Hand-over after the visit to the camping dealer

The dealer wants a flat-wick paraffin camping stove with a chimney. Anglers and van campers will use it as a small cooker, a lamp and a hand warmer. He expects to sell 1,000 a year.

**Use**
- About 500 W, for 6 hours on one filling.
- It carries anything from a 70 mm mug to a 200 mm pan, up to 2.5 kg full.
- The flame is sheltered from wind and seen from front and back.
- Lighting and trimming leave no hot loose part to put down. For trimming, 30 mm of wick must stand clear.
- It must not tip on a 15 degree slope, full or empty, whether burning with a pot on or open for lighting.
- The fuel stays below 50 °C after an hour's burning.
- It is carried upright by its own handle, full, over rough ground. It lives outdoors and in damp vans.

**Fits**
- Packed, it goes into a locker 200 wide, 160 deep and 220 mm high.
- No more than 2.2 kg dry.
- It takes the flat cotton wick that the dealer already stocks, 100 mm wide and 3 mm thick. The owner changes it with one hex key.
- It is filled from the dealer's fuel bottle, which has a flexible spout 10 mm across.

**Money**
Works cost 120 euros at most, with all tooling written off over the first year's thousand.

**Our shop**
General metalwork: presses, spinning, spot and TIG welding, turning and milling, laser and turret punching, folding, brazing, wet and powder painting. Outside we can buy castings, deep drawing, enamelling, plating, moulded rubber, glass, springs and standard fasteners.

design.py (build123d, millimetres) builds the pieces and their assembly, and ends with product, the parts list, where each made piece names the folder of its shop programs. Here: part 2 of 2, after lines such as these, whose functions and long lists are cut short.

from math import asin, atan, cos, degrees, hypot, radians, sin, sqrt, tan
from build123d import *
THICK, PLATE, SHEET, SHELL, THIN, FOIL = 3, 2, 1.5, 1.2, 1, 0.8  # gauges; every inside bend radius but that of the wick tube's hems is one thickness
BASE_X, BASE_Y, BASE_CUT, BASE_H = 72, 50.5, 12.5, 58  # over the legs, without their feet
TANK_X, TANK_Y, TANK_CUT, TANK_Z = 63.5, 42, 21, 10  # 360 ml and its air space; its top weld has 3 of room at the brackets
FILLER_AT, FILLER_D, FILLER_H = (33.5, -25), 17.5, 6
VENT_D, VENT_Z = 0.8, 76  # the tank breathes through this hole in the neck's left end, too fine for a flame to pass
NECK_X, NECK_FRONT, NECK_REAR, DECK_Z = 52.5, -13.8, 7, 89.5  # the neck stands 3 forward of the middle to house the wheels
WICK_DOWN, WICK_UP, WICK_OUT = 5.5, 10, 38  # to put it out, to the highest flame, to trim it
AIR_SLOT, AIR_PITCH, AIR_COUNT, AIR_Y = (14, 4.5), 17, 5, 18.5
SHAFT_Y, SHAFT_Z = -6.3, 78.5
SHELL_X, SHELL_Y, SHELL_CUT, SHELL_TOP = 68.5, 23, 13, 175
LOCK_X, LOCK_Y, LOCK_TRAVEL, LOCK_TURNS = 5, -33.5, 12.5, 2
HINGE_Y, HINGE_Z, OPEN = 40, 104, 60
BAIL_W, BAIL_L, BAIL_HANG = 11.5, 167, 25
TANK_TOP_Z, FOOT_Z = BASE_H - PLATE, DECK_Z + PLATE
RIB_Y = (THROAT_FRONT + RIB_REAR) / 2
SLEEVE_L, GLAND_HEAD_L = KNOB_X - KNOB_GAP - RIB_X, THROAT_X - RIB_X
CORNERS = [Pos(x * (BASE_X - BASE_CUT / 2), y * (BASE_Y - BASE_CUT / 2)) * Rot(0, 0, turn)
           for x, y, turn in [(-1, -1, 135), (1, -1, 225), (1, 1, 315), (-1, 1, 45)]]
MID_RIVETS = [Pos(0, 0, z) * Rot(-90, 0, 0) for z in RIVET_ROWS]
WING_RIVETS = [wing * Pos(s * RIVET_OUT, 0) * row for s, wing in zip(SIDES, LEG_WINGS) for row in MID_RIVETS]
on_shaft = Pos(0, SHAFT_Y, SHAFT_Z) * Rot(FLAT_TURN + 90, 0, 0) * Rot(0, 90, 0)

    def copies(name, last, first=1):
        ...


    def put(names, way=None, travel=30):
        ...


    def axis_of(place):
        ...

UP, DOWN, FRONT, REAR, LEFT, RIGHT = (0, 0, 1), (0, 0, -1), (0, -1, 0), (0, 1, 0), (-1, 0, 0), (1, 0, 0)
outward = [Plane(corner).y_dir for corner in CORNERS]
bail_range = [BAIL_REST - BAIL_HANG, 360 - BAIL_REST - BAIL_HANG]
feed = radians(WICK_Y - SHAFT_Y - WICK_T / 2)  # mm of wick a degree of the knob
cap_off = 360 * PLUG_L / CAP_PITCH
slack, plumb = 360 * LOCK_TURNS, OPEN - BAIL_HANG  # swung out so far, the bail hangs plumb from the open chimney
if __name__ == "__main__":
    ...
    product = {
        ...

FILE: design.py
        "stops": [
            {"joint": "tilt", "at": 0, "between": ["Chimney foot-1", "Deck-1"]},
            {"joint": "tilt", "at": OPEN, "between": ["Hinge cheek-2", "Deck-1"]},
            {"joint": "lock", "at": 0, "between": ["Lock bolt-1", "Deck-1"]},
            {"joint": "lock", "at": LOCK_TRAVEL, "between": ["Lock bolt-1", "Chimney foot-1"]},
            {"joint": "lock nut", "at": slack, "between": ["Lock nut-1", "Lock bolt-1"]},
            {"joint": "bail", "at": bail_range[0], "between": ["Bail-1", "Leg rivet-9"]},
            {"joint": "bail", "at": bail_range[1], "between": ["Bail-1", "Leg rivet-1"]},
        ],
        "order": [
            {"group": "burner", "steps": [put("Wick tube back-1"), put("Wick tube front-1", FRONT), put("Deck-1", UP)]},
            {"group": "pan", "steps": [put("Tank wall-1"), put("Tank wall-2", REAR), put("Tank floor-1", DOWN)]},
            {"group": "wheels", "steps": [put("Wheel arbor-1"), put("Wick wheel-2", LEFT, 45), put("Wick wheel-1", LEFT), put("Wick wheel-3", RIGHT)]},
            {"group": "tank", "steps": [
                put("Tank top-1"), put(["Sleeve rib-1", "Bearing rib-1"], UP), put("Burner neck-1", FRONT), put("Neck back-1", REAR),
                put("Neck flange-1", UP), put("@pan", DOWN), put("Filler neck-1", UP, 12),
                put("Shaft sleeve-1") | {"path": [[-SLEEVE_L - 2, 0, 0], [0, 0, 20]]},
                put("Packing O-ring-1") | {"path": [[-5, 0, 0], [0, 0, 20]]}, put("@wheels", UP, 20), put("Wick shaft-1", RIGHT, 150),
                put("Arbor screw-1", Plane(on_shaft).y_dir, 15), put("Wick knob-1", RIGHT), put("Set screw-1", Plane(on_shaft).y_dir, 12),
                put("Deck gasket-1", UP), put("@burner", UP), put(copies("Deck screw", 4), DOWN, 8),
                put("Wick-1") | {"in_place": "threaded"}]},
            *[{"group": f"pane {k}", "steps": [put(f"Pane-{k}"), put(f"Pane gasket-{k}") | {"in_place": "wound"}]} for k in (1, 2)],
            {"group": "crown", "steps": [put("Chimney crown-1"), put(copies("Stud", 2), DOWN)]},
            {"group": "chimney", "steps": [
                put("Chimney half-1"), put("Chimney half-2", REAR), put(copies("Seam rivet", 6), FRONT),
                put("Chimney foot-1", DOWN), put("@crown", UP), put(copies("Hinge cheek", 2), REAR),
                *[step for k, way in enumerate([FRONT, REAR]) for step in [
                    put(f"Spacer-{k + 1}", way), put(f"@pane {k + 1}", way), put(f"Window frame-{k + 1}", way),
                    put(copies("Frame screw", 3 * k + 3, 3 * k + 1), way), put(copies("Nut", 3 * k + 3, 3 * k + 1), -Vector(way), 8)]]]},
            {"group": "support", "steps": [put("Pot support-1"), put(copies("Support wing", 2), UP)]},
            {"group": "cap", "steps": [put("Filler cap-1"), put("Cap O-ring-1", DOWN, 10)]},
            *[{"group": f"bracket {k}", "steps": [put(f"Bracket-{k}"), put(f"Clinch nut-{k}", DOWN, 5)]} for k in range(1, 5)],
            put("Base wall-1"),
            *[put(f"Leg-{k + 1}", way) for k, way in enumerate(outward)],
            put("Back panel-1", UP, 55), *[put(f"@bracket {k}", UP, 45) for k in range(1, 5)],
            *[put(f"Corner rivet-{k + 1}", axis_of(at)) for k, at in enumerate(c * r for c in CORNERS for r in MID_RIVETS)],
            *[put(f"Leg rivet-{k + 1}", axis_of(at)) for k, at in enumerate(c * r for c in CORNERS for r in WING_RIVETS)],
            put("Nameplate-1", FRONT), put(copies("Brass rivet", 4), FRONT),
            put("@tank", UP, 55), put(copies("Top screw", 4), UP, 10), put("@cap", UP, 10),
            put("@chimney", UP, 40),
            *[step for k, way in enumerate([RIGHT, LEFT], 1) for step in [
                put(f"Wave washer-{k + 2}", REAR, 15), put(f"Hinge pin-{k}", way, 15), put(f"Pivot nut-{k + 2}", -Vector(way), 10)]],
            put("Lock bolt-1") | {"path": [[-LOCK_TRAVEL, 0, 0], [0, 0, -14]]}, put("Lock nut-1", UP, 10),
            put("@support", UP), put(copies("Thumb nut", 2), UP),
            put("Bail-1", REAR, 90),
            *[step for k, way in enumerate([RIGHT, LEFT], 1) for step in [
                put(f"Wave washer-{k}", UP, 12), put(f"Pivot nut-{k}", UP, 12), put(f"Pivot screw-{k}", way)]],
        ],
        "show": [
            {"move": {"lock nut": slack}, "seconds": 0.6},
            {"move": {"lock": LOCK_TRAVEL, "bail": plumb}, "seconds": 0.6},
            {"move": {"tilt": OPEN}, "seconds": 1.2},
            {"move": {"knob": WICK_UP / feed}, "seconds": 1},
            {"move": {"tilt": 0}, "seconds": 1.2},
            {"move": {"lock": 0, "bail": 0}, "seconds": 0.7},
            {"move": {"lock nut": 0, "knob": 0}, "seconds": 0.8},
        ],
        "carries": [{"on": copies("Support wing", 2), "newtons": 50}],  # a pot, with the chimney shut
        "spec": {
            "size": [None, None, 195], "grams": 2000, "watts": 500,
            "hot": {"Wick-1": 250, "Chimney crown-1": 300, "Deck-1": 110, "Burner neck-1": 80},  # estimated, not measured
            "loads": [{"on": "Bail-1", "newtons": 70, "way": [0, sin(radians(BAIL_HANG)), -cos(radians(BAIL_HANG))]},  # carrying: along the bail,
                      {"on": "Chimney crown-1", "newtons": 70, "way": UP},  # and up through lock, hinge and deck screws
                      {"on": "Wick knob-1", "newtons": 50, "way": DOWN},
                      {"joint": "knob", "newton_metres": 0.5},
                      {"joint": "tilt", "newtons": 50}],
            "work": [{"drive": "knob", "by": "finger", "out": "wick", "travel": WICK_DOWN + WICK_OUT, "newtons": 10}],
            "flows": [{"of": "paraffin", "in": [*FILLER_AT, BASE_H + FILLER_H - 1], "out": [0, 0, TANK_Z + 3], "bore": 10, "open": {"cap": cap_off}},
                      {"of": "air", "in": [0, AIR_Y, DECK_Z + 1], "out": [0, 0, SHELL_TOP], "bore": 4},
                      {"of": "air", "in": [FOIL / 2 - NECK_X, SHAFT_Y, VENT_Z], "out": [0, RIB_Y, TANK_TOP_Z - 2], "bore": VENT_D}],
        },
    }
